**Kick-off: waitress delivery robot**

Restaurants can't find enough floor staff. Our catering dealers ask for a delivery robot in the figure of a waitress holding one tray. Staff load it and choose a table. It drives there, turns to the guest and speaks, and a touch from the guest sends it on. Dealers install and repair it, so they need bought parts that they can reorder and work that hand tools can do.

**Volume and cost.** 300 a year, at a works cost of €3,000 or less.

**Duty**
- It carries 10 kg of dishes at 0.8 m/s, for 8 hours on a charge. The supply is 24 V, to suit the dealers' chargers.
- The tray has at least 400 × 280 mm of flat floor, 800 to 1,050 mm above the ground.
- It climbs 1:12 ramps, and holds there if power fails.

**Room**
- It works in aisles 1 m wide. It is at most 650 mm wide and 1,650 mm high, and turns on the spot inside a 1.2 m circle.
- It weighs 65 kg at most, so that two people can lift it over a step.

**Floor markings.** Dealers lay magnetic tape 30 mm wide and coded cards of 86 × 54 mm. The robot must follow both.

**Safety**
- It stops by itself before touching a person who stands in its path.
- An emergency stop halts it within 0.5 m from full speed on a level floor.

**Surroundings.** Indoors, 5 to 35 °C, with spilled drinks and daily wiping. No cable may hang where it can catch.

**Service.** One person changes the batteries from the floor with hand tools, without lifting the robot.

**Means.** We have a mixed workshop for metal, wood and plastics, with welding, machining, printing, painting and electronics assembly. Moulders, foundries, laminators, forgers, extruders, spring makers, platers and board makers are within reach.

**Design reasoning**

## What the tray, the ramp and the aisle ask

I size the drive for the heaviest robot allowed: 65 kg plus 10 kg of dishes.

- On a 1:12 ramp, gravity pulls with 75 × 9.81 × 0.083 = 61 N. Rolling adds about 11 N, so the drive needs 72 N.
- Tray, frame and dishes come to about 15 kg, centred 295 mm ahead of the axle. This overhang governs the wheel layout and the arms.
- The axle must lie near the middle, or the tray's corners leave the 1.2 m turning circle.

## Keeping two driven wheels on the floor

| Layout | Result |
|---|---|
| Steered front wheel | Can't turn about its own middle |
| Two driven wheels, castors in front only | The empty robot balances almost over the axle, and tips back as it starts |
| Rigid driven wheels, castors at both ends | At a ramp's foot the driven wheels hang in the air |
| **Sprung driven wheels, castors at both ends** | Turns on the spot, and the driven wheels stay down on a ramp |

The castors touch 187 mm ahead of the axle and 193 mm behind it. At the foot or crest of a ramp the wheel must move 187 × 193 / 380 / 12 = 7.9 mm. Each drive sits on a swing arm with its pivot 95 mm ahead of the axle. It swings 6° down and 5° up, which gives 9.9 and 8.3 mm.

A 1.08 N/mm spring, compressed by 44 mm, pushes with 47 N. With the drive's own weight, that puts an estimated 115 N on each wheel. At the ramp's foot it falls to about 91 N, so the climb needs a friction of 72 / 182 = 0.4.

## Pull, speed and brakes

Each 60 W gearmotor gives 3 N m at 150 rpm. On 125 mm wheels the pair pulls 2 × 3 / 0.0625 = 96 N against 72 N, and could reach 0.98 m/s. The controller limits it to 0.8.

The gearhead's shaft carries no weight. A jaw coupling leads to a 12 mm axle in two 6201 bearings under the middle of the tyre.

Spring-applied brakes close whenever power is lost. They hold 2 × 0.12 × 20 / 0.0625 = 77 N against 61 N.

## A steel frame carries, a plastic figure covers

A self-supporting shell would need thick walls and strong seams. Instead, an 8 mm aluminium base plate, two steel decks on pillars and four 20 × 20 × 2 mm posts carry the load to the waist. Above it, two 30 mm square tubes hold a shoulder bar.

Moving arms would add motors that serve no need in the brief, so the arms are fixed. A bent 20 × 20 × 2 mm tube in each one carries half the tray: 74 N × 336 mm = 25 N m, or 34 MPa on 725 mm³. A tongue bolts each arm to the shoulder bar with two M8 screws.

The skirt is screwed down at its foot only. Over 15 K the 832 mm skirt grows by about 1 mm, and the waist gap is 2.5 mm.

## Large shells at 300 a year

| Shell | Why it wins or loses |
|---|---|
| Injection moulded | Tools for parts over 800 mm tall can't be repaid at this volume |
| Hand-laid fibreglass | Cheap moulds, but eleven laminates for each robot cost too many hours |
| **Vacuum-formed ABS** | Cheap tools and short cycles; each body needs a seam |

The cost aim decides for ABS. Each body is two halves with 2° of draft, bonded over strips behind the seam, then filled and painted.

| Pieces | Material | Process and what it asks |
|---|---|---|
| Skirt, torso, head, arms, hatch, tray | ABS | Formed and routed; draft, no undercuts |
| Seam strips | ABS | Cut from sheet, bent warm |
| Decks, cheeks, joint plates | S235 | Laser cut; slots and tabs locate the welds |
| Posts, spine, shoulder bar, arm tubes | S235 tube | Sawn; arm tubes bent |
| Base plate | 5052 aluminium | Laser cut, tapped |
| Pillars, bearing housings, wheel centres | 6061 aluminium | Turned |
| Axles | C45 | Turned, milled, ground |
| Tray frame, brackets, rim band | 304 stainless | Laser cut or bent; they are touched and wiped |
| Ranger seats, vent guard | PA12 | Printed; each seat has a slanted collar, and the guard follows the hatch |
| Visor, eye lenses | Acrylic | Formed; turned |

## Following tape and seeing people

The 160 mm tape sensor hangs 255 mm ahead of the axle, 13 mm above the floor. Its front edge is 83 mm ahead of the castors' contact, so a ramp takes 7 mm of that height. The card reader sits behind it.

Six ultrasonic rangers look ahead: three in the skirt and three under the tray. Normal braking at 0.5 m/s² takes 0.64 m, and one round of the rangers adds 0.12 m. The middle tray ranger stops the robot at 0.95 m, which is 0.87 m from the tray's edge. A longer setting would see the sides of a 1 m aisle: with a 60° beam they echo from 0.5 / sin 30° = 1.0 m.

## Supply and cable paths

Two 12 V, 22 Ah lead-acid batteries hold 528 Wh. Lithium would be lighter, but costs more, and 13 kg low down helps stability. Electronics take up to 31 W and level driving about 16 W, so 8 hours need 376 Wh.

One loom climbs a post to a waist connector and on to a board behind the back screen. Each arm's lead runs inside its steel tube to a sealed distributor under the tray. One lead of each motor passes through the stop relay on the battery deck.

## Building it and changing the batteries

1. Build the drives on the bench, and hang them and the castors on the base plate.
2. Add decks, column and boards, and run the bare chassis, with test leads in place of battery pack, breaker and buttons.
3. Lower the finished skirt over the column.
4. Set on the torso, whose tongue drops through the waist plate and takes two screws from behind.
5. Slide in the battery pack; fit hatch, screen, head and tray.

To change batteries, the dealer removes eight hatch screws, unplugs the pack, removes two more screws and slides it out to the rear. The screen's opening gives access to the shoulder bolts and the upper plugs.

## Check against the brief

| Target | Verdict |
|---|---|
| 300 a year, €3,000 | Not costed; the works cost must be worked out before release. Formed shells, laser-cut steel, fixed arms and lead-acid batteries serve it |
| 10 kg | With centred dishes, static stresses allow it: 34 MPa in the arm tubes, about 128 MPa in the torso's floor plate, against a yield of 235. Dishes at the tray's edge and fatigue at the plate's welds have to be worked out; the tray's sag is to be tested |
| 0.8 m/s | Met: 0.98 m/s available |
| 8 hours, 24 V | Voltage met; running time to be tested |
| Tray | Met: about 435 × 320 mm flat between the corner screws, against 400 × 280; 911 mm high, within 800 to 1,050 |
| 1:12 ramp | Pull met: 96 N against 72 N. Holding met: 77 N against 61 N. Wheel travel met at the foot, 9.9 mm against 7.9; at the crest only 0.4 mm is to spare, which tolerances of castors and tyres can use up, so the arms must swing further up. Grip on wet tiles to be tested |
| Width, height | Met: 561 and 1,500 mm, against 650 and 1,650 |
| Turning circle | Met: 1,030 mm against 1,200 |
| 1 m aisle | Width met, with 220 mm free on each side. Driving through isn't shown: only 0.5 − 0.95 × sin 30° = 0.025 m off the middle, an echo from the side stops it, so the rangers' beam and setting must be worked out anew. Between walls 1 m apart it can't turn round, for which the brief allows a circle of 1.2 m |
| 65 kg | Planned at 56 kg; to be weighed |
| Tape and cards | To be tested |
| Stops for a person | Missed while it turns, as no ranger looks sideways: rangers must be added that watch the tray's sweep. Their number, aim and stopping distance have to be worked out, and their leads too, as the left arm's distributor has no free port. Driving ahead is to be tested, above all with soft clothing, and so is turning once they are in |
| Emergency stop, 0.5 m | 0.31 m at 75 kg, plus the brakes' closing time; to be tested |
| 5 to 35 °C | Shell growth met; the rest to be tested |
| Spills | To be tested; hatch and speaker have open holes, so a pocket behind the vents catches drops and drains them through the lowest row, and the speaker has a waterproof membrane |
| No loose cables | Met inside the shells; short leads stay under the tray, but run open up to 38 mm below its frame, and need clips or a cover |
| Battery change | Met by layout: with its straps the pack is 193 mm wide, and the opening 200 |
| Speech, touch | Speaker and two lit keys are in; the speaker faces backward, so whether the guest hears it is to be tested |
| Dealers' repair | Gearmotors, castors and sensors are bought and screwed in; their exchange with hand tools is to be tried, above all that of the gearmotors inside the skirt |

Weak spots, and what must change:

- There is no bumper; skirt and tray must get one, for a person whom the rangers miss. Nothing senses behind, so the robot only drives forward round its loop.
- Going down a ramp, the brakes have only 77 − 61 = 16 N to spare. An emergency stop from 0.8 m/s could then take 1.5 m, so a floor card ahead of the ramp makes the controller slow down first, to 0.4 m/s: 0.4² × 75 / (2 × 16) = 0.38 m, plus the brakes' closing time. Brakes a tenth weaker would leave 8 N and nearly double that, so it is to be tested on a ramp.
- In an emergency stop, friction in the gears and castors adds to the brakes, and the loaded robot may slow at an estimated 1.8 m/s². Its rear castors lift at an estimated 1.9. The front castors must move forward, by an amount to be worked out, and the skirt's foot with them, as they already swivel close to its hem; the swing arms then need more travel, as only 0.4 mm is to spare.
- A steady sideways push at head height tips it at about 549 N × 0.15 / 1.37 = 60 N. The castors must stand wider apart, under a skirt that may grow by 650 − 561 = 89 mm; whether that is enough against a leaning guest is to be tested.

The model that follows has none of these changes to castors, skirt and swing arms yet, nor the bumper, nor the rangers and the clips or cover that the table asks for. All of them must be in before the tests and the release.

design.py (build123d, millimetres) builds the pieces and their assembly, and ends with product, the parts list, where each made piece names the folder of its shop programs. Its other words: bodies: what moves as one, the first standing still; joins: how the copies of a body hold; joints: a tree, each at 0 in the pose drawn; stops: copies that meet at the end of a range; rolls: how it runs on the floor; springs: their two ends; cables: drawn only; order: each copy with the way it comes from, and how far; show: about six seconds of the product at work; along: threaded on before the wire is fixed; carries: the load of its use; yearly: how many are made in a year; spec: the ratings, loads, sizes and flows of such a product; drives: what moves each axis; tools: tool points with their payload. Part 1 of 4:

FILE: design.py
import functools
import math
from bisect import bisect
from itertools import accumulate

from build123d import *


# The robot faces -y, its left hand is at +x, and the origin lies on the floor between the drive wheels.
SIDES = (1, -1)
MIN_Z = (Align.CENTER, Align.CENTER, Align.MIN)
MAX_Z = (Align.CENTER, Align.CENTER, Align.MAX)

# ---------------------------------------------------------------- shells
WALL = 3
DRAFT = 2
FOOT = 10  # each body runs this far past its parting, for the forming tool
TRIM = 0.09  # each trimmed edge stands back this much, for the bond line
SWELL = 0.1  # what is seated on a formed wall allows this much for its thickness
SEAM_Y = 20  # parting of skirt, torso and head
HEM_Z, WAIST_Z, COLLAR_Z, HEIGHT = 25, 860, 1228, 1500
WAIST_GAP, COLLAR_GAP = 2.5, 2  # the frame carries, and the shells are free to grow: the skirt by 1.2 in 20 K
# A strip is bonded behind each seam; it lines the halves up, and lets the seam open by the scatter of their trim
STRIP_T, STRIP_W, HEAD_STRIP_W, STRIP_BOND = 2, 30, 24, 0.15
SKIRT_STRIP, TORSO_STRIP = (30, 70, 110, 140, 166, 196, *range(230, 831, 40)), range(875, 1036, 20)  # heights at which it follows the wall
HEAD_STRIP_R, HEAD_STRIP_Y, HEAD_STRIP_ANGLE = 125, 16, 120
ARM_STRIP, ARM_STRIP_LAPS = range(18, 46), (16, 5)  # the arm's sections that it follows; it laps so far onto the outer and the inner half

# z, half width, front y, back y, fullness in front, fullness behind
SKIRT = [
    (-10, 281, -286, 266, 3, 2.7),
    (40, 280, -284, 263, 3, 2.7),
    (90, 278, -281, 259, 3, 2.7),
    (124, 276, -277, 255, 3, 2.7),
    (140, 274, -276, 253, 3, 2.7),
    (152, 271, -274, 251, 3, 2.7),  # edge of the plinth
    (156, 270, -262, 250, 2.85, 2.7),
    (160, 269, -240, 250, 2.5, 2.7),
    (164, 268, -230, 249, 2.3, 2.7),  # floor of the groove
    (172, 266, -230, 248, 2.3, 2.7),
    (188, 262, -230, 246, 2.3, 2.7),
    (196, 260, -230, 245, 2.3, 2.7),
    (200, 259, -241, 244, 2.55, 2.7),
    (204, 258, -257, 244, 2.85, 2.7),  # lip over the groove
    (220, 254, -255, 242, 2.85, 2.7),
    (244, 248, -251, 239, 2.85, 2.7),
    (290, 238, -244, 232, 2.8, 2.7),
    (380, 217, -229, 218, 2.75, 2.7),
    (490, 191, -208, 200, 2.7, 2.7),
    (600, 163, -182, 179, 2.6, 2.6),
    (700, 137, -152, 157, 2.5, 2.6),
    (775, 118, -122, 137, 2.4, 2.6),
    (825, 107, -92, 118, 2.4, 2.6),
    (860, 101, -72, 106, 2.4, 2.6),
    (895, 97, -62, 101, 2.4, 2.6),
]
TORSO = [
    (825, 103, -82, 114, 2.4, 2.6),
    (860, 101, -73, 107, 2.4, 2.6),
    (895, 102, -68, 102, 2.4, 2.6),
    (940, 114, -80, 100, 2.5, 2.8),
    (985, 131, -112, 101, 2.6, 3),
    (1022, 141, -137, 102, 2.65, 3.4),
    (1055, 146, -145, 103, 2.65, 3.8),  # ridge of the chest
    (1088, 151, -127, 103, 2.5, 4),
    (1125, 153, -92, 101, 2.4, 4),
    (1158, 158, -58, 94, 2.3, 3.6),
    (1177, 160, -38, 82, 2.2, 2.8),
    (1186, 128, -33, 76, 2.2, 2.3),  # slope of the shoulders
    (1193, 84, -31, 72, 2.1, 2.1),
    (1198, 56, -30, 70, 2, 2),
    (1207, 50, -30, 70, 2, 2),  # neck
    (1222, 50, -30, 70, 2, 2),
    (1250, 50, -30, 70, 2, 2),
]
ARM_FLAT_X, ARM_SEAM_X, ARM_PLAY = 146, 156, 0.2  # the flat of each arm stands off its shoulder plate by this play
ARMHOLE_X = ARM_FLAT_X - ARM_PLAY
ARMHOLE, ARMHOLE_Y, ARMHOLE_Z = (108, 80), 22.5, 1120  # the opening behind each arm
# From shoulder to fingertips: y and z of the outer edge, y and z of the inner edge, depth and fullness of the outer half, the same of the inner half
ARM = [
    (37, 1181, 31, 1181, 2, 2, 2, 2),
    (52, 1180, 16, 1180, 13, 2, 9, 3),
    (70, 1173, -3, 1173, 27, 2.1, 10, 7),
    (85, 1155, -17, 1155, 42, 2.2, 10, 10),
    (92, 1125, -22, 1125, 51, 2.3, 10, 10),
    (93, 1085, -21, 1085, 53, 2.3, 10, 10),
    (90, 1040, -14, 1040, 52, 2.3, 10, 8),
    (86, 990, -6, 990, 51, 2.3, 12, 5),
    (82, 940, -1, 945, 50, 2.3, 16, 3.4),
    (80, 895, -1, 918, 50, 2.3, 18, 2.8),
    (75, 852, -7, 903, 50, 2.3, 20, 2.6),  # elbow
    (40, 830, -22, 899, 49, 2.3, 20, 2.4),
    (-25, 831, -50, 899, 48, 2.3, 20, 2.4),
    (-95, 840, -100, 899, 46, 2.3, 18, 2.4),
    (-165, 851, -165, 898, 42, 2.4, 13, 2.4),  # wrist
    (-210, 854, -210, 898, 44, 2.5, 12, 2.4),
    (-255, 851, -255, 901, 51, 2.6, 14, 2.4),  # mitten
    (-300, 853, -300, 901, 52, 2.6, 15, 2.4),
    (-330, 860, -330, 899, 43, 2.4, 13, 2.2),
    (-345, 870, -345, 892, 19, 2.1, 8, 2),
    (-347, 878, -347, 884, 2, 2, 2, 2),
]
HEAD_R, HEAD_Y, HEAD_BACK = 128, 3, 112  # ball of the face, its centre, depth of the back half
HEAD_Z = HEIGHT - HEAD_R
NECK_R, NECK_BLEND, EAR_BLEND = 50, 6, 25
EAR_X, EAR_R, EAR_FLANK = 155, 56, 35  # tip, its radius, angle of the flank to the ear's axis
VISOR_W, VISOR_H, VISOR_Z, VISOR_CORNER, VISOR_BOW = 202, 124, 1367, 16, 11
VISOR_R, VISOR_PLAY = HEAD_R, 0.5  # flush with the face
LEDGE_R, VISOR_LAP, VISOR_BACK = HEAD_R - WALL - 0.15, 8, -48  # the visor is taped on a ledge behind the opening
EYE_X, EYE_D = 46, 22
LENS_D, LENS_BORE, LENS_DEEP, LENS_SCREWS, LENS_THREAD = 34, 18, 12, 26, 7.5
SCARF_TOP, SCARF_HEM, SCARF_POINT, SCARF_T, KNOT_R = 1243, 1203, 1168, 2, 11
RANGER_D, RANGER_HEAD, RANGER_L, RANGER_HOLE = 18, 22, 24, 18.5
SKIRT_RANGERS = [(0, 553), (141, 178), (-141, 178)]  # x, z: in the apron, and two in the groove
# Each sits in a sleeve with a slanted collar, bonded behind the wall, which aims it level and along the tape; the low ones cross their beams
RANGER_TOE, RANGER_SEAT_L, RANGER_SEAT_D, RANGER_SEAT_HOLE = 10, 19, 28, RANGER_HEAD + 0.3
RANGER_SEATS = [(0, 0.2), (2, 1), (2, 1)]  # how far the sleeve stands out of the wall, and the bond line at its middle

# A flat pad on the back carries the controls
PAD_EDGE, BACK_PAD_DRAFT, BACK_PAD_DEEP, BACK_PAD_Y = 8, 15, 32, 108
BACK_PAD = [(104, 1150), (-104, 1150), (-104, 1018), (-42, 898), (42, 898), (104, 1018)]
SCREEN_Z, SCREEN, SCREEN_GLASS, SCREEN_BODY, SCREEN_SCREWS, SCREEN_SINK = 1084, (194, 116, 7), (154, 86), (164, 94, 20), (180, 70), 2.2
STOP_Z, POWER_Z, BUTTON_D, BUTTON_HOLE, STOP_TRAVEL = 920, 1009, 22, 22.3, 5
SPEAKER_Z, SPEAKER_W, SPEAKER_PITCH, GRILLE_D, GRILLE_PITCH = 968, 52, 42, 4, 6.5
# Battery pack, boards and fuses are reached through a tall hatch that follows the skirt
HATCH_Z, HATCH, HATCH_WINDOW, HATCH_LIFT = 371, (234, 504), (200, 478), 0.2
HATCH_SCREWS = [(s * 107, HATCH_Z + 150 * (k - 1.5)) for s in SIDES for k in range(4)]  # x, z
VENT_Z, VENT_PITCH = 560, 9
VENT_GUARD_W, VENT_GUARD_Y, VENT_GUARD_TOP, VENT_GUARD_T, VENT_GUARD_FALL = 116, 166, 592, 2, (25, 5)  # the room inside it, its wall, and the slope of its floor
NUT_D, NUT_T = 12, 4  # tapped discs, bonded inside the shells
INLET_X, INLET_Z, CHARGE_D, BREAKER_D = 24, 665, 16, 12

# ---------------------------------------------------------------- chassis
CLEAR = {2.5: 2.7, 3: 3.4, 4: 4.5, 5: 5.5, 6: 6.6, 8: 9}  # clearance holes
BASE_Z, BASE_T = 70, 8
BASE_INSET, BOND = 5, 0.2
# Four blocks of the skirt's own plastic are bonded into it, gauged from its top edge; wide holes in the base plate take up its scatter.
MOUNT_W, MOUNT_T, MOUNT_BACK, MOUNT_HOLE, MOUNT_WASHER = 80, 20, 12, 9, (6.4, 17, 3)
INSERT_D, INSERT_HOLE, INSERT_THREAD = 14, 14.25, 12  # a tapped insert, bonded flush in each block, stands on the base plate all round the wide hole
MOUNTS = {"front": (224, -146, -20), "rear": (226, 132, 20)}  # the left ones: x and y of the screw, the way to the wall
MOUNT_SCREWS = [(s * x, y) for x, y, _ in MOUNTS.values() for s in SIDES]
CASTOR_D, CASTOR_W, CASTOR_PLATE, CASTOR_PITCH, CASTOR_TRAIL, CASTOR_T, CASTOR_RACE = 50, 20, 60, 48, 23, 2, 40
CASTORS = [(s * x, y) for x, y in ((138, -210), (170, 170)) for s in SIDES]  # they swivel clear of the hem, wherever it floats on its screws
CASTOR_SCREWS = [(x + i * CASTOR_PITCH / 2, y + j * CASTOR_PITCH / 2) for x, y in CASTORS for i in SIDES for j in SIDES]
PILLAR_D, PILLAR_THREAD, LOW_PILLAR, HIGH_PILLAR = 16, 14, 56, 220
LOW_PILLARS = [(s * x, y) for s in SIDES for x, y in ((160, -140), (110, -62), (110, 62), (160, 115))]
HIGH_PILLAR_YS = (-105, 150)
HIGH_PILLARS = [(s * 140, y) for s in SIDES for y in HIGH_PILLAR_YS]
DECK_Z, DECK_T, DECK, DECK_Y = BASE_Z + BASE_T + LOW_PILLAR, 4, (350, 350), 20
DECK_TOP = DECK_Z + DECK_T
SHELF_Z, SHELF_T, SHELF, SHELF_Y = DECK_TOP + HIGH_PILLAR, 4, (310, 290), 22  # the electronics deck
SHELF_TOP = SHELF_Z + SHELF_T
GROMMET_HOLE, GROMMET_BORE = 40, 32
BASE_WAYS, DECK_WAY, SHELF_WAYS = [(0, -215), (0, -95)], (0, -48), [(s * 78, -42) for s in SIDES]
POST, TUBE_WALL, TUBE_CORNER = 20, 2, 3
POSTS = [(s * 35, SEAM_Y + j * 32) for s in SIDES for j in SIDES]
RIB_T, RIB_H = 4, 25  # two under the posts, and two from pillar to pillar
RIB_L = HIGH_PILLAR_YS[1] - HIGH_PILLAR_YS[0] - RIB_T
WAIST_T, TORSO_PLATE_T, WAIST_INSET = 4, 6, 3
CUSHION_T, CUSHION_W, CUSHION_SQUEEZE = 8, 16, 1.2  # a foam ring under the waist plate steadies the skirt
POST_L = WAIST_Z - WAIST_T - SHELF_TOP
# A tongue under the torso drops through a slot in the waist plate, and is screwed from behind to a lug on the rear posts.
LUG, LUG_Y, WAIST_SCREW_Z, WAIST_SCREW_XS = (76, 28, 8), POSTS[0][1] + POST / 2, 826, (16, -16)
TONGUE_W, TONGUE_T, TONGUE_TAB, TONGUE_PROUD, TONGUE_TIP, TONGUE_LEAD, TONGUE_PLAY = 70, 8, 60, 7, 20, 8, 0.4
TONGUE_Y = LUG_Y + LUG[2]
PLUG_HOLE, PLUG_HEAD = 20, 24  # the driver's way through the skirt
LOOM_D, LOOM_WAY = 24, 38  # thread of the waist connector, and its way through the waist plate
LOOM_CABLE, TIE_ZS = 10, (510, 555, 600)
BATTERY, BATTERY_YS, BATTERY_POLE = (181, 77, 167), (44, 126), (-78, 26)  # the inner poles are 30 apart, for a MIDI fuse
BATTERY_FRONT, BATTERY_BACK = BATTERY_YS[0] - BATTERY[1] / 2, BATTERY_YS[1] + BATTERY[1] / 2
BRACKET_T, BRACKET_CORNER = 2, 2  # all folded brackets; the inner radius of a bend is the thickness
STRAP_W, STRAP_T, STRAP_SLOT, STRAP_BAR = 20, 1.2, (26, 4), 8
# Both batteries are strapped into a pan and wired on the bench; the pack slides in between clips, and is screwed down and plugged in at the hatch.
# The pan takes batteries that are 2 over size, beside their straps; foam pads take up the rest, and two thicker ones keep the batteries apart.
BATTERY_PLAY, BATTERY_PAD, BATTERY_PAD_CORNER, BATTERY_PAD_Z = 1.5, (80, 16, 4), 2, 14
BATTERY_SPACER_T, BATTERY_SPACER_ZS = 7, (BATTERY_PAD_Z, 140)
BATTERY_ROOM = STRAP_T + BATTERY_PLAY
PAN_X, PAN_SIDE_H, PAN_END_W, PAN_END_H, PAN_RELIEF = BATTERY[0] / 2 + BATTERY_ROOM + BRACKET_T, 44, 90, 24, 4
PAN_FRONT, PAN_BACK = BATTERY_FRONT - BATTERY_ROOM - BRACKET_T, BATTERY_BACK + BATTERY_ROOM + BRACKET_T
PAN_Y, PAN_SIDE_L = sum(BATTERY_YS) / 2, BATTERY_BACK - BATTERY_FRONT - 2 * PAN_RELIEF
PAN_EAR, PAN_SCREWS = 22, [(s * 62, 183) for s in SIDES]
RING_TERMINAL_HOLE = 5.3  # hole in the ring
RING_TERMINAL_B = 9.5  # ring's outer diameter
RING_TERMINAL_T = 0.8  # ring thickness
RING_TERMINAL_F = 7.3  # from the stud's axis to the sleeve
RING_TERMINAL_H = 10.5  # sleeve length
RING_TERMINAL_BARREL = 4.0  # barrel's outer diameter; its bore is BARREL - 2 T
RING_TERMINAL_BARRELL = 4.8  # barrel length
RING_TERMINAL_SLEEVE = 4.9  # sleeve diameter before crimping
BATTERY_Z, POLE_SINK, POLE_THREAD, TAG_T, TAG_L = DECK_TOP + BRACKET_T, 2, 9, RING_TERMINAL_T, RING_TERMINAL_F + RING_TERMINAL_H
POLE_Z = BATTERY_Z + BATTERY[2] - POLE_SINK
POLES = [(BATTERY_POLE[0], y + j * BATTERY_POLE[1]) for y in BATTERY_YS for j in (-1, 1)]  # from minus to plus
POLE_D, FUSE_PITCH, FUSE_STRIP, FUSE_BODY = 12, POLES[2][1] - POLES[1][1], 11, (12, 16, 8)
BOOT_D, BOOT_BORE, BOOT_LOW, BOOT_TOP, BOOT_WALL, BOOT_TAIL = 16, POLE_D - 0.4, -6, 8, 1.5, (22, 9)  # soft boots grip the poles, and cover all that is live
LEAD_D, LEAD_X, LEAD_CLIP, LEAD_CLIP_T = 4, -46, 16, 1.5  # the minus lead is clipped along the batteries' tops
TRIM_L, TRIM_X, TRIM_DEEP, TRIM_WALL = 40, -96, 8, 1.5  # on the deck's rear edge, where the pack's leads pass
CLIP_W, CLIP_LEG, CLIP_HOLE, CLIP_PLAY = 24, 24, 15, 0.5
# x, y, the way its foot points; the last is the pack's stop
CLIPS = [*((s * (PAN_X + CLIP_PLAY), y, 90 - 90 * s) for s in SIDES for y in (35, 137)), (0, PAN_FRONT - CLIP_PLAY, -90)]
TAPE_SENSOR, TAPE_Y, CARD_READER, CARD_Y, FLOOR_SENSOR_Z, FLOOR_SENSOR_SCREWS = (160, 30, 17), -255, (100, 60, 17), -155, 13, 56
HANGER_T, HANGER_W, HANGER_HALF, HANGER_HOLE = 3, 30, 45, 61
HANGER_Z = FLOOR_SENSOR_Z + TAPE_SENSOR[2]

# ---------------------------------------------------------------- drives, by distance from the middle
TRACK, WHEEL_D, TYRE_W, TYRE_BORE, RIM_D, RIM_BORE = 420, 125, 36, 98, 100, 88
AXLE_Z = WHEEL_D / 2
MOTOR_FACE, MOTOR_SQUARE, MOTOR_OFFSET, MOTOR_CIRCLE, MOTOR_BOSS = 138, 80, 15, 94, 34  # 80 mm frame, 4GN gearhead face
PILOT_PLAY = 0.03  # gearhead and bearing housing sit in seats that are bored in line after welding
GEARHEAD_L, MOTOR_L, MOTOR_D, ENCODER_L, ENCODER_D, MOTOR_SHAFT, MOTOR_SHAFT_L = 42, 66, 76, 14, 46, 10, 32
MOTOR_FLANGE_T = 8
BRAKE_D, BRAKE_L = 56, 14  # the cap of the flat spring-applied brake, between motor and encoder
MOTOR_SCREWS = [(i * MOTOR_CIRCLE / math.sqrt(8), MOTOR_OFFSET + j * MOTOR_CIRCLE / math.sqrt(8)) for i in SIDES for j in SIDES]
CHEEK_T, CHEEK_GAP = 5, 42
CHEEK_FACE = MOTOR_FACE + 2 * CHEEK_T + CHEEK_GAP
ARM_MIDDLE = (MOTOR_FACE + CHEEK_FACE) / 2
MOTOR_CHEEK = [(-111, -27), (84, -27), (84, 2), (42, 57), (-42, 57), (-111, 8)]  # y, and height over the axle
WHEEL_CHEEK = [(-111, -24), (-25, -34), (25, -34), (84, -24), (84, 2), (22, 35), (-22, 35), (-111, 8)]
COUPLING_X, COUPLING_D, COUPLING_HUB, COUPLING_L = 149, 30, 11, 35
BEARING_D, BEARING_BORE, BEARING_W = 32, 12, 10  # 6201-2RS, a pair under the middle of the tyre
HOUSING_PILOT, HOUSING_PILOT_L, HOUSING_FLANGE, HOUSING_FLANGE_T, HOUSING_D, HOUSING_LIP, HOUSING_CIRCLE = 40, 4, 64, 6, 42, 27, 53
HOUSING_L = TRACK / 2 + BEARING_W + 2 - CHEEK_FACE
HOUSING_SCREWS = [(i * HOUSING_CIRCLE / math.sqrt(8), j * HOUSING_CIRCLE / math.sqrt(8)) for i in SIDES for j in SIDES]
CIRCLIP_T, CIRCLIP_GROOVE, CIRCLIP_SLOT = 1.2, 33.7, 1.3  # DIN 472 for a bore of 32
AXLE_START, AXLE_END, AXLE_COLLAR, AXLE_COLLAR_L, AXLE_SEAT, AXLE_HUB, AXLE_STUB, AXLE_THREAD = 171, 237, 17, 6, 12.01, 11.98, 9.98, 12
WHEEL_SPACER, WEB_T, HUB_D, HUB_L, RIM_LIP, CAP_D, CAP_T = 4, 6, 28, 14, 2, 22, 3
WEB_X = TRACK / 2 + BEARING_W + WHEEL_SPACER
MOTOR_KEY, STUB_KEY, HUB_KEY = (4, 2.5, 17.5, 25), (3, 1.8, 180, 14), (4, 2.5, 230.5, 10)  # the gearhead's own, and two to DIN 6885: width, depth in the shaft, middle, length
PIVOT_Y, PIVOT_Z, PIVOT_D, PIN_D = -95, 55, 12, 11.97
DROOP, BUMP = 6, 5  # the wheel drops 9.9 and rises 8.3; the foot and the crest of a 1:12 ramp ask for 7.9
SLEEVE_D, SLEEVE_END, BUSH_D, BUSH_L, BUSH_FLANGE = 24, 20, 14, 12, 20
# The pivot block is one fork, so that both its eyes are reamed in line; two dowels set the wheel's toe.
BLOCK_EYE, BLOCK_H, BLOCK_FRONT, BLOCK_BACK, BLOCK_BRIDGE, BLOCK_CORNER, BLOCK_LEAD = 20, 30, -38, 22, 12, 6.5, 0.8
BLOCK_SCREWS, BLOCK_THREAD, END_PLAY = 30, 14, 0.2
DOWEL_D, DOWEL_L, DOWEL_Y = 6, 16, -29
BLOCK_XS = (MOTOR_FACE - 1 - END_PLAY - BLOCK_EYE / 2, CHEEK_FACE + 1 + END_PLAY + BLOCK_EYE / 2)
PIN_L = BLOCK_XS[1] - BLOCK_XS[0] + BLOCK_EYE
SPRING_Y, SPRING_D, SPRING_WIRE, SPRING_COILS, SPRING_FREE = 65, 22, 1.8, 12, 123  # 1.08 N/mm: 47 N, and 115 N under each wheel
SPRING_L = DECK_Z - PIVOT_Z
SEAT_W, SEAT_TAB, ROD_D, ROD_TIP, BUFFER_T, BUFFER_BORE = 34, 14, 16, 8, 4, 7.5
SEAT_SLOT = (13, 10)
DROOP_GAP, BUMP_GAP = (round((SPRING_Y + ROD_D / 2 - PIVOT_Y) * math.tan(math.radians(swing)), 1) for swing in (DROOP, BUMP))
ROD_SHOULDER, ROD_END = PIVOT_Z + BUMP_GAP + BUFFER_T, PIVOT_Z - CHEEK_T - DROOP_GAP - BUFFER_T
DRIVE_WELL = [(0, -46, 46), (MOTOR_FACE - 3, -116, 89), (CHEEK_FACE + 3, -68, 68), (234, -22, 22), (248, 0, 0)]  # the base plate's opening: from this x, between these y

# ---------------------------------------------------------------- upper frame
SPINE, SPINE_X, SHOULDER_Z = 30, 45, 1125
SPINE_L = SHOULDER_Z - SPINE / 2 - WAIST_Z - TORSO_PLATE_T
END_PLATE, END_PLATE_AT = (58, 44, 5), (27, 0)  # its middle: y, and height over the shoulder bar
SHOULDER_L = 2 * (ARMHOLE_X - END_PLATE[2])
WIRE_WAY, WIRE_BORE, WIRE_FLANGE, WIRE_LIP = 20, 15, 25, 2  # rubber grommet 20 x 15 x 2
# Each arm is a finished unit. Its tongue slides through the shoulder plate along the back of the bar, and is bolted through the screen's opening to two bosses in the bar.
ARM_TONGUE_H, ARM_TONGUE_T, ARM_TONGUE_ROOT, ARM_TONGUE_TIP, ARM_TONGUE_LEAD, ARM_TONGUE_Y = 30, 12, 36, 18, 4, SEAM_Y + SPINE / 2
SHOULDER_BOLT_XS, SHOULDER_BOSS, SHOULDER_THREAD = [s * x for s in SIDES for x in (34, 72)], 16, 16
SHOULDER_BOSS_L, SHOULDER_BOSS_HOLE = SPINE - TUBE_WALL + 4, SHOULDER_BOSS + 0.3
ARM_PLATE, ARM_PLATE_AT, ARM_PLATE_X = (54, 72, 3), (38, -15), ARM_FLAT_X + WALL + BOND  # the arm's inner half is bonded to it
STIFFENER_X, STIFFENER_Y, STIFFENER_Z, STIFFENER_BEND, STIFFENER_TOP, STIFFENER_TIP = 175, ARM_TONGUE_Y + ARM_TONGUE_T / 2, 876, 60, 1147, -315
# The stiffener is the conduit of the arm's lead, from a bush in the wrist to one in its top, which lies behind the window for the tongue.
ARM_WINDOW, ARM_WINDOW_Z, ARM_LEAD_Z, ARM_WAY, ARM_WAY_Y, BARB = (20, 60), 1137, 1157, 14, -165, 0.5
# Each hand boss passes through the near wall of a stiffener, which locates it, and is screwed solid to the far wall.
BOSS_D, BOSS_HOLE, BOSS_THREAD = 12, 12.3, 12
HAND_YS, HAND_SPIGOT, HAND_HOLE = (-235, -300), 9, 14
NECK_PLATE_Z, NECK_PLATE_D, NECK_PLATE_T, NECK_WAY, NECK_CIRCLE = 1209, 74, 5, 25, 56
NECK_TUBE_L = NECK_PLATE_Z - SHOULDER_Z - SPINE / 2
NECK_SCREWS = [(NECK_CIRCLE / 2 * math.cos(math.radians(a)), NECK_CIRCLE / 2 * math.sin(math.radians(a))) for a in (30, 150, 270)]
FITTING_D, FITTING_FOOT, FITTING_BORE, FITTING_H, FITTING_FLOOR = 93.4, 90, 76, 32, 6
FITTING_Z = NECK_PLATE_Z + NECK_PLATE_T
HEAD_SCREW_Z, HEAD_SCREW_ANGLES = 1237, (90, 210, 330)
NECK_PLUG_D, NECK_PLUG_HOLE = 14, 14.5  # thread of the eyes' connector

# ---------------------------------------------------------------- tray
TRAY, TRAY_Y, TRAY_Z, TRAY_CORNER, TRAY_EDGE, TRAY_DRAFT = (476, 336, 30), -295, 908, 20, 6, 3
BAND_H, BAND_T, BAND_GAP, BAND_DROP = 20, 1.5, 0.2, 5  # the black rim shows above the bright band
BAND_IN = round(BAND_GAP - BAND_DROP * math.tan(math.radians(TRAY_DRAFT)), 1)  # its inner face, from the tray's rim
TRAY_WASHER = (4.3, 9, 0.8)
TRAY_SCREWS = [(s * 222, TRAY_Y + j * 143) for s in SIDES for j in SIDES]
FRAME_T, FRAME_BAR, FRAME_RAIL, FRAME_JOIST = 6, 22, 46, 14
FRAME_CHAMFER = 0.4  # on the underside, where fingers reach; the tray covers the top
FRAME_Z = TRAY_Z - FRAME_T
HAND_BOSS_L = FRAME_Z - STIFFENER_Z + POST / 2 - TUBE_WALL
TRAY_RANGER_XS, TRAY_RANGER_Y, TRAY_RANGER_Z = (217, 0, -217), -388, 880
RANGER_BRACKET_W, RANGER_BRACKET_LOW, RANGER_BAR_Y, RANGER_SCREWS = 30, 865, -372, 16
KEY, KEY_X, KEY_Y, KEY_Z, KEY_SCREWS = (80, 80, 25), 240, -318, 866, 60  # screws as on a wall box
KEY_BRACKET_W, KEY_BRACKET_LOW, KEY_BRACKET_HOLES = 76, 830, (223, 30)
KEY_SOCKET_D, KEY_PLUG_L, KEY_PLUG_D, KEY_WAY_D = 8, 22, 10, 12
# Each arm's lead ends at a sealed distributor under the rear joist, with a port each for outer ranger, key and middle ranger
DISTRIBUTOR, DISTRIBUTOR_SCREWS, DISTRIBUTOR_AT = (72, 24, 16), 60, [(s * 70, HAND_YS[0]) for s in SIDES]
PORT_PITCH, PORT_DEEP, PORT_PLUG_L, INLET_STUB = 15, 6, 30, 9

# ---------------------------------------------------------------- electrics
BOARD_T, STANDOFF = 1.6, 10
MAIN_BOARD, MAIN_AT, DRIVER_BOARD, DRIVER_AT, BOARD_MARGIN = (150, 92), (0, 120), (76, 88), [(s * 66, -72) for s in SIDES], 5
MAIN_Z, DRIVER_Z = SHELF_TOP + STANDOFF, DECK_TOP + STANDOFF
# Sockets on the boards: x, y
MAIN_SOCKETS = {
    "right driver": (-57, -39), "right encoder": (-40, -39), "card": (-24, -39), "relay": (-10, -39), "sound": (6, -39), "tape": (24, -39), "left encoder": (40, -39), "left driver": (57, -39),
    "right ranger": (-68, -18), "inlet": (-68, 0), "converter": (-68, 18), "left ranger": (68, -18), "apron ranger": (68, 0), "radio": (68, 18),
    "right brake": (-55, 38), "left brake": (-43, 38), "loom": (-5, 38), "supply": (54, 38),
}
MICRO_FIT_PITCH = 3  # Micro-Fit 3.0: the converter's socket takes a wire of 0.5 mm2 at each pole
VH_PITCH, XH_PITCH = 3.96, 2.5  # JST: the drivers' supply, and the main board's inlet
DRIVER_SOCKETS = {"supply": (0, -37), "motor": (-2, 37), "signal": (32, 22)}  # the boards lie with the motor socket to the front
# Every lead of the upper body is ready-made, and plugs into a board on the spine, behind the screen.
TORSO_BOARD, TORSO_BOARD_Z = (2 * (SPINE_X + BOARD_MARGIN), 50), 1066
TORSO_SOCKETS = {"loom": (0, -14.5), "screen": (0, 2), "neck": (0, 14), "speaker": (18, 16), "left arm": (-36, 7), "right arm": (36, 7), "power": (-33, -8), "stop": (33, -8)}
LOOM_PEGS = {3: [(s * 14.35, TORSO_SOCKETS["loom"][1] - 5.8) for s in SIDES]}  # of the angled Micro-Fit header, 24 pins
# Cased units on the decks: length, width, height, distance of the two screws, x, y, turned by
EAR_T = 3
UNITS = {
    "relay": (36, 36, 50, 50, 0, -135, 0),
    "converter": (70, 56, 28, 84, 118, 42, 90),
    "terminals": (76, 24, 16, 90, -125, 22, 90),
    "fuse": (44, 30, 22, 58, -127, 110, 90),
    "battery": (22, 12, 12, 34, -92, 120, 90),
    "diode": (30, 16, 12, 44, -97, 22, 90),
    "sound": (50, 34, 16, 64, 0, -62, 90),
    "radio": (34, 26, 12, 48, 116, 120, 0),
}
LOW_UNITS = ("relay",)
# Ways of the terminal strip; one link joins the two of plus, and another the two of minus.
WAY_PITCH, WAY_DEEP, WAY_ROW, WAY_SINK, WAY_SCREW, LINK_T, LINK_W = 12, 7, 6, 4, 4, 0.8, 7
WAY_XS = {name: (k - 2.5) * WAY_PITCH for k, name in enumerate(("charger", "logic", "motor minus", "minus", "motor plus", "plus"))}
RELAY_PITCH, RELAY_ROWS, BLADE_H = 16, {"work": -10, "common": 0, "coil": 12}, 7
PACK_PLUG, PACK_PLUG_NOSE = (16, 8, 16), (13, 6, 7)  # XT60


def grid(across, along, at=(0, 0)):
    return [(at[0] + i * across / 2, at[1] + j * along / 2) for i in SIDES for j in SIDES]


def board_holes(size, at=(0, 0)):
    return grid(size[0] - 2 * BOARD_MARGIN, size[1] - 2 * BOARD_MARGIN, at)


def unit_screws(name):
    *_, pitch, x, y, turn = UNITS[name]
    return [(x, y + s * pitch / 2) if turn else (x + s * pitch / 2, y) for s in SIDES]


CLIP_SCREWS = [(x + CLIP_HOLE * round(math.cos(math.radians(a))), y + CLIP_HOLE * round(math.sin(math.radians(a)))) for x, y, a in CLIPS]
HANGER_SCREWS = [(s * HANGER_HOLE, y) for y in (TAPE_Y, CARD_Y) for s in SIDES]
PIVOT_SCREWS = [(s * x, PIVOT_Y + j * BLOCK_SCREWS / 2) for s in SIDES for x in BLOCK_XS for j in SIDES]
DOWELS = [(s * x, PIVOT_Y + DOWEL_Y) for s in SIDES for x in BLOCK_XS]
DRIVER_HOLES = [p for at in DRIVER_AT for p in board_holes(DRIVER_BOARD, at)]
DECK_UNIT_SCREWS = [p for name in LOW_UNITS for p in unit_screws(name)]
SHELF_UNIT_SCREWS = [p for name in UNITS if name not in LOW_UNITS for p in unit_screws(name)]
RANGER_BRACKET_SCREWS = [(x + s * RANGER_SCREWS / 2, RANGER_BAR_Y) for x in TRAY_RANGER_XS for s in SIDES]
KEY_BRACKET_SCREWS = [(s * KEY_BRACKET_HOLES[0], KEY_Y + j * KEY_BRACKET_HOLES[1] / 2) for s in SIDES for j in SIDES]
HAND_SCREWS = [(s * STIFFENER_X, y) for s in SIDES for y in HAND_YS]
JOIST_SCREWS = [(x + s * DISTRIBUTOR_SCREWS / 2, y) for x, y in DISTRIBUTOR_AT for s in SIDES]
GRILLE = [((i + j / 2) * GRILLE_PITCH, j * GRILLE_PITCH * math.sqrt(3) / 2) for j in range(-3, 4) for i in range(-3, 4) if abs(i + j) <= 3]
VENTS = [(i * VENT_PITCH, VENT_Z + j * VENT_PITCH) for i in range(-6, 7) for j in range(-2, 3)]  # x, z

BASE_HOLES = {CLEAR[6]: LOW_PILLARS + PIVOT_SCREWS, DOWEL_D + 0.1: DOWELS, MOUNT_HOLE: MOUNT_SCREWS}
ARM_TONGUE_HOLES = {CLEAR[8]: [(x, 0) for x in SHOULDER_BOLT_XS if x > 0]}
SPINE_TAP_ZS = [TORSO_BOARD_Z + s * (TORSO_BOARD[1] / 2 - BOARD_MARGIN) - WAIST_Z - TORSO_PLATE_T for s in SIDES]

# Tapped holes of the flat pieces, by thread
BASE_TAPS = {6: CASTOR_SCREWS, 5: HANGER_SCREWS}
DECK_TAPS = {5: PAN_SCREWS, 4: CLIP_SCREWS + DECK_UNIT_SCREWS, 3: DRIVER_HOLES}
SHELF_TAPS = {4: SHELF_UNIT_SCREWS, 3: board_holes(MAIN_BOARD, MAIN_AT)}
LUG_TAPS = {8: [(x, 0) for x in WAIST_SCREW_XS]}
NECK_PLATE_TAPS = {5: NECK_SCREWS}
WHEEL_CHEEK_TAPS = {5: HOUSING_SCREWS}
NUT_TAPS = {4: [(0, 0)]}
FRAME_TAPS = {4: TRAY_SCREWS + RANGER_BRACKET_SCREWS + KEY_BRACKET_SCREWS + JOIST_SCREWS}


# ================================================================ sculpted bodies
def glide(rows, steps):
    """Rows on the smooth curve that the given rows steer, from the first to the last."""
    past = lambda a, b: tuple(2 * u - v for u, v in zip(a, b))
    steer, out = [past(rows[0], rows[1]), *rows, past(rows[-1], rows[-2])], []
    for k in range(len(rows) - 1):
        for t in (i / steps for i in range(steps + (k == len(rows) - 2))):
            weights = ((1 - t) ** 3, 3 * t**3 - 6 * t * t + 4, -3 * t**3 + 3 * t * t + 3 * t + 1, t**3)
            out.append(tuple(sum(w * v for w, v in zip(weights, column)) / 6 for column in zip(*steer[k : k + 4])))
    return out


def arch(half, depth, across, up, count):
    """Even steps over half a section, foot to foot: across it as 1 to -1, and the height. Fullness both ways: 2 an ellipse, 5 nearly square."""
    turns = [k * math.pi / 400 for k in range(401)]
    fine = [(1, -FOOT), *((math.copysign(abs(math.cos(t)) ** (2 / across), math.cos(t)), depth * abs(math.sin(t)) ** (2 / up)) for t in turns), (-1, -FOOT)]
    run = [0, *accumulate(math.hypot(half * (b[0] - a[0]), b[1] - a[1]) for a, b in zip(fine, fine[1:]))]
    spots = [(bisect(run, s := run[-1] * k / count) - 1, s) for k in range(1, count)]
    return [fine[0], *(tuple(u + (v - u) * (s - run[i]) / (run[i + 1] - run[i]) for u, v in zip(fine[i], fine[i + 1])) for i, s in spots), fine[-1]]


def way(line, k):
    """The direction of a row of points at its k-th."""
    return sum(((line[i + 1] - line[i]).normalized() for i in (k - 1, k) if 0 <= i < len(line) - 1), Vector()).normalized()


def arches(rows, pull, wall, count):
    """The drafted sections of a half body by rows (one edge point, the other, depth, fullness both ways), rising along pull; with wall, those of the room inside it."""
    edges, grid = [[r[0] for r in rows], [r[1] for r in rows]], []
    hand = math.copysign(1, way(edges[0], len(rows) // 2).cross(pull).dot(edges[0][len(rows) // 2] - edges[1][len(rows) // 2]))
    for k, (a, b, *section) in enumerate(rows):
        out_a, out_b = way(edges[0], k).cross(pull) * hand, way(edges[1], k).cross(pull) * -hand
        lean = lambda c, h: (out_a * (1 + c) + out_b * (1 - c)) * (h * math.tan(math.radians(DRAFT)) / 2)
        grid.append([(a + b) / 2 + (a - b) * (c / 2) + pull * h - lean(c, h) for c, h in arch((a - b).length / 2, *section, count)])
    columns = list(zip(*grid))
    grid = [[p - way(columns[i], k).cross(way(line, i)).normalized() * (hand * wall) for i, p in enumerate(line)] for k, line in enumerate(grid)]
    for k in (0, -1):
        square = (rows[k][0] - rows[k][1]).cross(pull).normalized()
        level = sum(p.dot(square) for p in grid[k]) / (count + 1)
        grid[k] = [p + square * (level - p.dot(square)) for p in grid[k]]
    return [Edge.make_spline(line, parameters=list(range(count + 1))) for line in grid]


def half_body(sections):
    return Solid.make_loft([Wire([section, Edge.make_line(section @ 1, section @ 0)]) for section in sections])


def upright(rows, face, wall, count):
    """The front (face -1) or back (face 1) half of a body that is given by height."""
    rows = [(Vector(half, SEAM_Y, z), Vector(-half, SEAM_Y, z), *((SEAM_Y - front, n_front, n_front) if face < 0 else (back - SEAM_Y, n_back, n_back))) for z, half, front, back, n_front, n_back in glide(rows, 3)]
    return half_body(arches(rows, Vector(0, face, 0), wall, count))


def seam(face):
    """The parting of skirt, torso and head, looking along the pull of the front (face -1) or back (face 1) half."""
    return Plane((0, SEAM_Y, 0), (1, 0, 0), (0, face, 0))


def arm_seam(face):
    """The parting of the left arm, looking along the pull of the outer (face 1) or inner (face -1) half."""
    return Plane((ARM_SEAM_X, 0, 0), (0, 1, 0), (face, 0, 0))


def back_pad(z=0):
    """The flat on the torso's back, looking outward, with its y upward."""
    return Plane((0, BACK_PAD_Y, z), (-1, 0, 0), (0, 1, 0))


def pad(wall):
    """The raised flat on the torso's back, with rounded edges and sloping sides."""
    with BuildPart() as raised:
        with BuildSketch(back_pad().offset(-max(wall, SWELL))) as top:
            Polygon(*BACK_PAD, align=None)
            fillet(top.vertices(), 22)
            if wall:
                offset(amount=-wall * math.tan(math.radians(45 - BACK_PAD_DRAFT / 2)))
        extrude(amount=-BACK_PAD_DEEP, taper=-BACK_PAD_DRAFT)
        fillet(raised.faces().sort_by(Axis.Y)[-1].edges(), PAD_EDGE - wall)
    return raised.part


@functools.cache
def skirt_body(face, wall=0):
    return upright(SKIRT, face, wall, 24)


@functools.cache
def torso_body(face, wall=0):
    body = upright(TORSO, face, wall, 30)
    return body + pad(wall) if face > 0 else body


@functools.cache
def arm_arches(face, wall):
    rows = [(Vector(ARM_SEAM_X, r[0], r[1]), Vector(ARM_SEAM_X, r[2], r[3]), *((r[4], r[5], r[5]) if face > 0 else (r[6], r[7], 2))) for r in glide(ARM, 3)]
    return arches(rows, Vector(face, 0, 0), wall, 32)


@functools.cache
def arm_body(face, wall=0):
    return half_body(arm_arches(face, wall))


@functools.cache
def head_body(face, wall=0):
    """Half of the head; ears and collar are blended into it."""
    lean, flank = math.radians(DRAFT), math.radians(EAR_FLANK)
    rim = (HEAD_R - wall) / math.cos(lean) + (SEAM_Y - HEAD_Y) * math.tan(lean)
    with BuildPart() as head:
        with BuildSketch(Plane.XY.offset(HEAD_Z)):
            with BuildLine():
                if face < 0:
                    ball = CenterArc((0, HEAD_Y), HEAD_R - wall, -90, 90 - DRAFT)
                    Polyline(ball @ 1, (rim, SEAM_Y), (0, SEAM_Y), ball @ 0)
                else:
                    turns = [k * math.pi / 12 for k in range(7)]
                    oval = Spline(*[(rim * math.cos(t), SEAM_Y + (HEAD_BACK - wall) * math.sin(t)) for t in turns], tangents=[(-math.sin(lean), math.cos(lean)), (-1, 0)])
                    Polyline(oval @ 1, (0, SEAM_Y), oval @ 0)
            make_face()
        revolve(axis=Axis((0, 0, HEAD_Z), (0, 1, 0)))
        with BuildSketch(Plane((0, SEAM_Y, HEAD_Z))):  # ears
            with BuildLine():
                dome = CenterArc((EAR_X - EAR_R, 0), EAR_R - wall, 0, 90 - EAR_FLANK)
                root = dome @ 1 + Vector(-math.cos(flank), math.sin(flank)) * 35
                Polyline(dome @ 1, root, (root.X, 0), dome @ 0)
            make_face()
            mirror(about=Plane.YZ)
        revolve(axis=Axis((0, SEAM_Y, HEAD_Z), (1, 0, 0)))
        with Locations((0, SEAM_Y, COLLAR_Z - 20)):
            Cylinder(NECK_R - wall, 80, align=MIN_Z)
        split(bisect_by=seam(face))
        roots = lambda: [e for e in head.edges().filter_by(GeomType.BSPLINE) if abs((e @ 0.5).Y - SEAM_Y) > TRIM]
        fillet([e for e in roots() if abs((e @ 0.5).X) > 2 * NECK_R and min(abs((e @ t).X) for t in (0, 1)) > 2 * NECK_R], EAR_BLEND + wall)
        fillet([e for e in roots() if (e @ 0.5).Z < HEAD_Z - 2 * NECK_R], NECK_BLEND + wall)
    return head.part


def shell(body, face, parting, bottom=0, top=2 * HEIGHT, half_width=400):
    """One wall of a half body, trimmed at its parting and its ends."""
    with BuildPart() as part:
        add(body(face))
        split(bisect_by=parting.offset(TRIM))
        add(body(face, WALL), mode=Mode.SUBTRACT)
        with Locations((0, 0, bottom + TRIM)):
            Box(2 * (half_width - TRIM), 1000, top - bottom - 2 * TRIM, align=MIN_Z, mode=Mode.INTERSECT)
    return part.part


def hit(body, start, toward):
    """Where a line from start first meets a body, and the normal there."""
    ahead = [h for h in body.find_intersection_points(Axis(start, toward)) if (h[0] - Vector(start)).dot(Vector(toward)) > 0]
    return min(ahead, key=lambda h: (h[0] - Vector(start)).length)


@functools.cache
def skirt_spot(x, z, face=-1):
    """The plane that touches the skirt's front (face -1) or back (face 1), looking outward."""
    point, normal = hit(skirt_body(face), (x, face * 400, z), (0, -face, 0))
    return Plane(point, Vector(0, 0, 1).cross(normal), normal)


def ranger_aim(k):
    """The plane of the k-th skirt ranger, looking along its beam, and the angle by which the wall leans toward the plane's x."""
    x, z = SKIRT_RANGERS[k]
    wall, beam = skirt_spot(x, z), Vector(0, -1, 0).rotate(Axis.Z, -math.copysign(RANGER_TOE, x) if x else 0)
    return Plane(wall.origin, wall.z_dir - beam * wall.z_dir.dot(beam), beam), beam.get_angle(wall.z_dir)


def eye(side):
    """The plane that touches the visor at an eye, looking outward."""
    out = Vector(side * EYE_X, -math.sqrt(VISOR_R**2 - EYE_X**2 - (VISOR_Z - HEAD_Z) ** 2), VISOR_Z - HEAD_Z)
    return Plane(Vector(0, HEAD_Y, HEAD_Z) + out, out.cross(Vector(1, 0, 0)), out)


def collar_spot(angle, r=NECK_R):
    out = Vector(1, 0, 0).rotate(Axis.Z, angle)
    return Plane(Vector(0, SEAM_Y, HEAD_SCREW_Z) + out * r, z_dir=out)


@functools.cache
def inner_wall(body, z):
    """Points all round the inside of a shell at height z, with their normals."""
    ways = [Vector(1, 0, 0).rotate(Axis.Z, k * 360 / 64) for k in range(64)]
    return [hit(body(1 if 0 < k < 32 else -1, WALL), Vector(0, SEAM_Y, z) + out * 400, -out) for k, out in enumerate(ways)]


def plan(body, z, inset):
    """The outline inside a shell at height z, less inset, in thirty-two arcs."""
    points = [point - Vector(normal.X, normal.Y).normalized() * inset for point, normal in inner_wall(body, z)]
    points = [(round(p.X, 1), round(p.Y, 1)) for p in points]
    return Face(Wire([Edge.make_three_point_arc(points[k], points[k + 1], points[(k + 2) % 64]) for k in range(0, 64, 2)]))


def visor_window(inset=0):
    """The opening in the face, with bowed sides, less inset; x across and y upward from its middle."""
    x, y = VISOR_W / 2 - VISOR_BOW, VISOR_H / 2 - 3
    with BuildSketch() as outline:
        with BuildLine():
            for s in SIDES:
                ThreePointArc((s * x, -y), (s * VISOR_W / 2, 0), (s * x, y))
                ThreePointArc((-x, s * y), (0, s * VISOR_H / 2), (x, s * y))
        make_face()
        fillet(outline.vertices(), VISOR_CORNER)
        if inset:
            offset(amount=-inset)
    return outline.sketch


def hatch_window():
    """The opening in the skirt's back; x across and y upward from its middle."""
    with BuildSketch() as window:
        RectangleRounded(*HATCH_WINDOW, 14)
    return window.sketch


def armhole():
    """The opening in the torso's side; x upward from its middle."""
    with BuildSketch() as window:
        SlotOverall(*ARMHOLE)
    return window.sketch


def arm_window():
    """The opening in the arm's flat; y upward from its middle."""
    with BuildSketch() as window:
        RectangleRounded(*ARM_WINDOW, 5)
    return window.sketch


def screen_window():
    with BuildSketch() as window:
        RectangleRounded(SCREEN_BODY[0] + 4, SCREEN_BODY[1] + 4, 4)
    return window.sketch


# Drilled holes of the shells: a plane on the outside that looks outward, and the diameter
def skirt_front_holes():
    return [(ranger_aim(k)[0], RANGER_SEAT_HOLE) for k in range(len(SKIRT_RANGERS))]


def on(plane, x, y):
    return Plane(plane.from_local_coords((x, y, 0)), plane.x_dir, plane.z_dir)


CHARGE_AT, BREAKER_AT = (skirt_spot(s * INLET_X, INLET_Z, 1) for s in SIDES)
POWER_AT, STOP_AT = back_pad(POWER_Z), back_pad(STOP_Z)
FACE_AT = Plane((0, 0, VISOR_Z), (1, 0, 0), (0, -1, 0))
HATCH_SPOTS = [skirt_spot(x, z, 1) for x, z in HATCH_SCREWS]
PLUG_SPOTS = [skirt_spot(x, WAIST_SCREW_Z, 1) for x in WAIST_SCREW_XS]


def skirt_back_holes():
    return [(CHARGE_AT, CHARGE_D + 0.3), (BREAKER_AT, BREAKER_D + 0.3), *((spot, CLEAR[4]) for spot in HATCH_SPOTS), *((spot, PLUG_HOLE) for spot in PLUG_SPOTS)]


def hatch_holes():
    """Those of the screws are wide, for the scatter of both shells; the vents lie along the pull."""
    vents = [(Plane(skirt_spot(x, z, 1).origin, z_dir=(0, 1, 0)), GRILLE_D) for x, z in VENTS]
    return [(plane.offset(HATCH_LIFT + WALL), d) for plane, d in [*((spot, 5) for spot in HATCH_SPOTS), *vents]]


def torso_back_holes():
    return [
        *((on(back_pad(SCREEN_Z), *p), CLEAR[4]) for p in grid(*SCREEN_SCREWS)),
        *((on(back_pad(SPEAKER_Z), *p), CLEAR[3]) for p in grid(SPEAKER_PITCH, SPEAKER_PITCH)),
        *((on(back_pad(SPEAKER_Z), *p), GRILLE_D) for p in GRILLE),
        *((at, BUTTON_HOLE) for at in (POWER_AT, STOP_AT)),
    ]


def head_holes(face):
    return [(collar_spot(a), CLEAR[4]) for a in HEAD_SCREW_ANGLES if (a < 180) == (face > 0)]


def arm_holes(face):
    """The outer half has those of the hand's bosses and bolts, the inner one that of the lead."""
    rays = [(y, Vector(0, 0, j), HAND_HOLE) for y in HAND_YS for j in SIDES] if face > 0 else [(ARM_WAY_Y, Vector(-1, 0, 0), ARM_WAY)]
    return [(Plane(hit(arm_body(face), Vector(STIFFENER_X, y, STIFFENER_Z) + out * 100, -out)[0], z_dir=out), d) for y, out, d in rays]


def drill(holes, reach=6 * WALL):
    for plane, d in holes:
        with Locations(plane):
            Cylinder(d / 2, reach, mode=Mode.SUBTRACT)


# ================================================================ shells
def make_skirt_front():
    with BuildPart() as skirt:
        add(shell(skirt_body, -1, seam(-1), HEM_Z, WAIST_Z - WAIST_GAP))
        drill(skirt_front_holes(), RANGER_SEAT_D)
    return skirt.part


def make_skirt_back():
    with BuildPart() as skirt:
        add(shell(skirt_body, 1, seam(1), HEM_Z, WAIST_Z - WAIST_GAP))
        extrude(back_pad(HATCH_Z) * hatch_window(), 200, mode=Mode.SUBTRACT)
        drill(skirt_back_holes())
    return skirt.part


def ranger_seat(k):
    """It lies along the beam, and z = 0 is in the skirt's outer face."""
    (nose, bond), tilt = RANGER_SEATS[k], ranger_aim(k)[1]
    with BuildPart() as seat:
        with Locations((0, 0, nose)):
            Cylinder(RANGER_SEAT_D / 2, RANGER_SEAT_L, align=MAX_Z)
        split(bisect_by=Plane.XY.rotated((0, tilt, 0)).offset(-WALL - bond), keep=Keep.BOTTOM)
        with Locations((0, 0, nose)):
            Cylinder(RANGER_HEAD / 2, RANGER_SEAT_L, align=MAX_Z)
            CounterSinkHole(RANGER_HOLE / 2, RANGER_HOLE / 2 + 0.4, counter_sink_angle=90)
    return seat.part


def make_apron_seat():
    return ranger_seat(0)


def make_groove_seat():
    return ranger_seat(1)

def torso_half(face):
    with BuildPart() as torso:
        add(shell(torso_body, face, seam(face), WAIST_Z, COLLAR_Z - COLLAR_GAP, ARMHOLE_X))
        for s in SIDES:
            extrude(Plane((s * ARMHOLE_X, ARMHOLE_Y, ARMHOLE_Z), (0, 0, 1), (s, 0, 0)) * armhole(), -2 * WALL, mode=Mode.SUBTRACT)
    return torso.part


def make_torso_front():
    return torso_half(-1)


def make_torso_back():
    with BuildPart() as torso:
        add(torso_half(1))
        extrude(back_pad(SCREEN_Z) * screen_window(), 2 * WALL, both=True, mode=Mode.SUBTRACT)
        drill(torso_back_holes())
    return torso.part


def make_head_front():
    with BuildPart() as head:
        add(shell(head_body, -1, seam(-1), COLLAR_Z))
        extrude(FACE_AT * visor_window(), 200, mode=Mode.SUBTRACT)
        drill(head_holes(-1))
    return head.part


def make_head_back():
    with BuildPart() as head:
        add(shell(head_body, 1, seam(1), COLLAR_Z))
        drill(head_holes(1))
    return head.part


def face_ball(r):
    return Pos(0, HEAD_Y, HEAD_Z) * Sphere(r, rotation=(0, 0, 90))


def make_visor():
    with BuildPart() as visor:
        add(face_ball(VISOR_R))
        add(face_ball(VISOR_R - WALL), mode=Mode.SUBTRACT)
        extrude(FACE_AT * visor_window(VISOR_PLAY), 200, mode=Mode.INTERSECT)
        drill([(eye(s), EYE_D) for s in SIDES])
    return visor.part


def make_visor_ledge():
    with BuildPart() as ledge:
        add(face_ball(LEDGE_R))
        add(face_ball(LEDGE_R - WALL), mode=Mode.SUBTRACT)
        with Locations((0, VISOR_BACK, VISOR_Z)):
            Box(2 * HEAD_R, HEAD_R, VISOR_H + 2 * VISOR_LAP, align=(Align.CENTER, Align.MAX, Align.CENTER), mode=Mode.INTERSECT)
        extrude(FACE_AT * visor_window(VISOR_LAP), 200, mode=Mode.SUBTRACT)
    return ledge.part


def strip_line(wall, inward):
    """The middle line of a strip along points of a wall, on their left (inward 1) or right (-1): its corners, and the radius at each."""
    line = [p + way(wall, k).rotate(Axis.Z, 90 * inward) * (STRIP_BOND + STRIP_T / 2) for k, p in enumerate(wall)]
    threes = lambda points: zip(points, points[1:], points[2:])
    turn = lambda a, b, c: math.radians((b - a).get_angle(c - b))
    reach = lambda a, b, c: min((b - a).length, (c - b).length) / 2 - 0.6 * STRIP_T
    lifted = lambda a, b, c: b + ((b - a).normalized() + (b - c).normalized()) * (reach(a, b, c) / 4)
    corners = [line[0], *(lifted(*three) for three in threes(line) if turn(*three) > 0.002), line[-1]]
    return corners, [math.floor(reach(*three) / math.tan(turn(*three) / 2)) for three in threes(corners)]


def side_line(body, heights):
    """Behind the left seam of skirt or torso, in x and z."""
    return strip_line([Vector(min(hit(body(face, WALL), (400, SEAM_Y + face * STRIP_W / 2, z), (-1, 0, 0))[0].X for face in SIDES), z) for z in heights], 1)


def arm_line(edge):
    """Behind an arm's seam from shoulder to wrist, in y and z: round the elbow (edge 0) or through the crook (edge 1)."""
    wall, rows = [], glide(ARM, 3)
    for k in ARM_STRIP:
        near, far = (Vector(rows[k][2 * i : 2 * i + 2]) for i in (edge, 1 - edge))
        cuts = [arm_arches(face, WALL)[k].intersect(arm_seam(face).offset(lap)) for face, lap in zip(SIDES, ARM_STRIP_LAPS)]
        rims = [min((Vector(p.Y, p.Z) for p in cut.vertices()), key=lambda p: (p - near).length) for cut in cuts]
        wall.append(min(rims, key=lambda p: (p - far).length))
    return strip_line(wall, 2 * edge - 1)


def seam_strip(width, corners, radii):
    with BuildPart() as strip:
        with BuildLine(Plane.XZ) as middle:
            FilletPolyline(*[(p.X, p.Y) for p in corners], radius=radii)
        with BuildSketch(Plane(middle.wire() @ 0, (0, 1, 0), middle.wire() % 0)):
            Rectangle(width, STRIP_T)
        sweep(path=middle.wire())
    return strip.part


def make_skirt_strip():
    return seam_strip(STRIP_W, *side_line(skirt_body, SKIRT_STRIP))


def make_torso_strip():
    return seam_strip(STRIP_W, *side_line(torso_body, TORSO_STRIP))


def make_head_strip():
    """It runs over the crown from ear to ear, about the origin."""
    with BuildPart() as strip:
        with BuildSketch(Plane.XY.rotated((0, -90 - HEAD_STRIP_ANGLE / 2, 0))):
            with Locations((HEAD_STRIP_R - STRIP_T / 2, 0)):
                Rectangle(STRIP_T, HEAD_STRIP_W)
        revolve(axis=Axis.Y, revolution_arc=HEAD_STRIP_ANGLE)
    return strip.part


def make_elbow_strip():
    return seam_strip(sum(ARM_STRIP_LAPS), *arm_line(0))


def make_crook_strip():
    return seam_strip(sum(ARM_STRIP_LAPS), *arm_line(1))


@functools.cache
def arm_half(face):
    with BuildPart() as arm:
        add(shell(arm_body, face, arm_seam(face)))
        drill(arm_holes(face))
        if face < 0:
            extrude(Plane((ARM_FLAT_X, STIFFENER_Y, ARM_WINDOW_Z), (0, 1, 0), (1, 0, 0)) * arm_window(), 2 * WALL, both=True, mode=Mode.SUBTRACT)
    return arm.part


def make_left_arm_outer():
    return arm_half(1)


def make_left_arm_inner():
    return arm_half(-1)


def make_right_arm_outer():
    return mirror(arm_half(1), Plane.YZ)


def make_right_arm_inner():
    return mirror(arm_half(-1), Plane.YZ)


def tray_body(wall=0):
    """The tray, filled; z = 0 is its underside. It runs on past the rim, for the forming tool."""
    length, width, high = TRAY
    slim = high * math.tan(math.radians(TRAY_DRAFT)) + wall * math.tan(math.radians(45 - TRAY_DRAFT / 2))
    with BuildPart() as tray:
        with BuildSketch(Plane.XY.offset(wall)):
            RectangleRounded(length - 2 * slim, width - 2 * slim, TRAY_CORNER - slim)
        extrude(amount=high + FOOT - wall, taper=-TRAY_DRAFT)
        fillet(tray.edges().group_by(Axis.Z)[0], TRAY_EDGE - wall)
    return tray.part


def make_tray():
    with BuildPart() as tray:
        add(tray_body())
        split(bisect_by=Plane.XY.offset(TRAY[2]), keep=Keep.BOTTOM)
        add(tray_body(WALL), mode=Mode.SUBTRACT)
        with Locations(*[(x, y - TRAY_Y) for x, y in TRAY_SCREWS]):
            Cylinder(CLEAR[4] / 2, 4 * WALL, mode=Mode.SUBTRACT)
    return tray.part


def make_tray_band():
    """The bright edge round the tray; its ends meet at the back."""
    with BuildPart() as band:
        with BuildSketch():
            for grow, mode in ((BAND_IN + BAND_T, Mode.ADD), (BAND_IN, Mode.SUBTRACT)):
                RectangleRounded(TRAY[0] + 2 * grow, TRAY[1] + 2 * grow, TRAY_CORNER + grow, mode=mode)
            with Locations((0, TRAY[1] / 2)):
                Rectangle(2 * BAND_GAP, 10, mode=Mode.SUBTRACT)
        extrude(amount=BAND_H)
    return band.part


def make_hatch():
    with BuildPart() as hatch:
        add(skirt_body(1, -HATCH_LIFT - WALL))
        with Locations((0, SEAM_Y + 50, HATCH_Z)):
            Box(HATCH[0], 300, HATCH[1], align=(Align.CENTER, Align.MIN, Align.CENTER), mode=Mode.INTERSECT)
        add(skirt_body(1, -HATCH_LIFT), mode=Mode.SUBTRACT)
        drill(hatch_holes())
    return hatch.part


def make_vent_guard():
    """A pocket bonded behind the hatch's vents, open at the top; its floor falls to their lowest row, which drains it."""
    low, (run, fall) = min(z for _, z in VENTS) - GRILLE_D / 2, VENT_GUARD_FALL
    with BuildPart() as guard:
        add(skirt_body(1))
        for t, mode in ((VENT_GUARD_T, Mode.INTERSECT), (0, Mode.SUBTRACT)):
            back, half = VENT_GUARD_Y - t, VENT_GUARD_W / 2 + t
            with BuildSketch(Plane.YZ.offset(-half)):
                Polygon((back, VENT_GUARD_TOP), (back, low + fall - t), (back + run, low - t), (300, low - t), (300, VENT_GUARD_TOP), align=None)
            extrude(amount=2 * half, mode=mode)
    return guard.part


def scarf_knot():
    """The knot at the nape, with two ends; y points away from the neck."""
    with BuildPart() as knot:
        Sphere(KNOT_R)
        for s in SIDES:
            toward = Vector(s * 0.8, 0.45, -0.45).normalized()
            for reach, wide, thick in ((4, 4, 3), (22, 11, 3), (40, 9, 2), (58, 1.5, 1)):
                with BuildSketch(Plane(toward * reach, toward.cross(Vector(0, 1, 0)), toward)):
                    Ellipse(wide, thick)
            loft()
    return knot.part
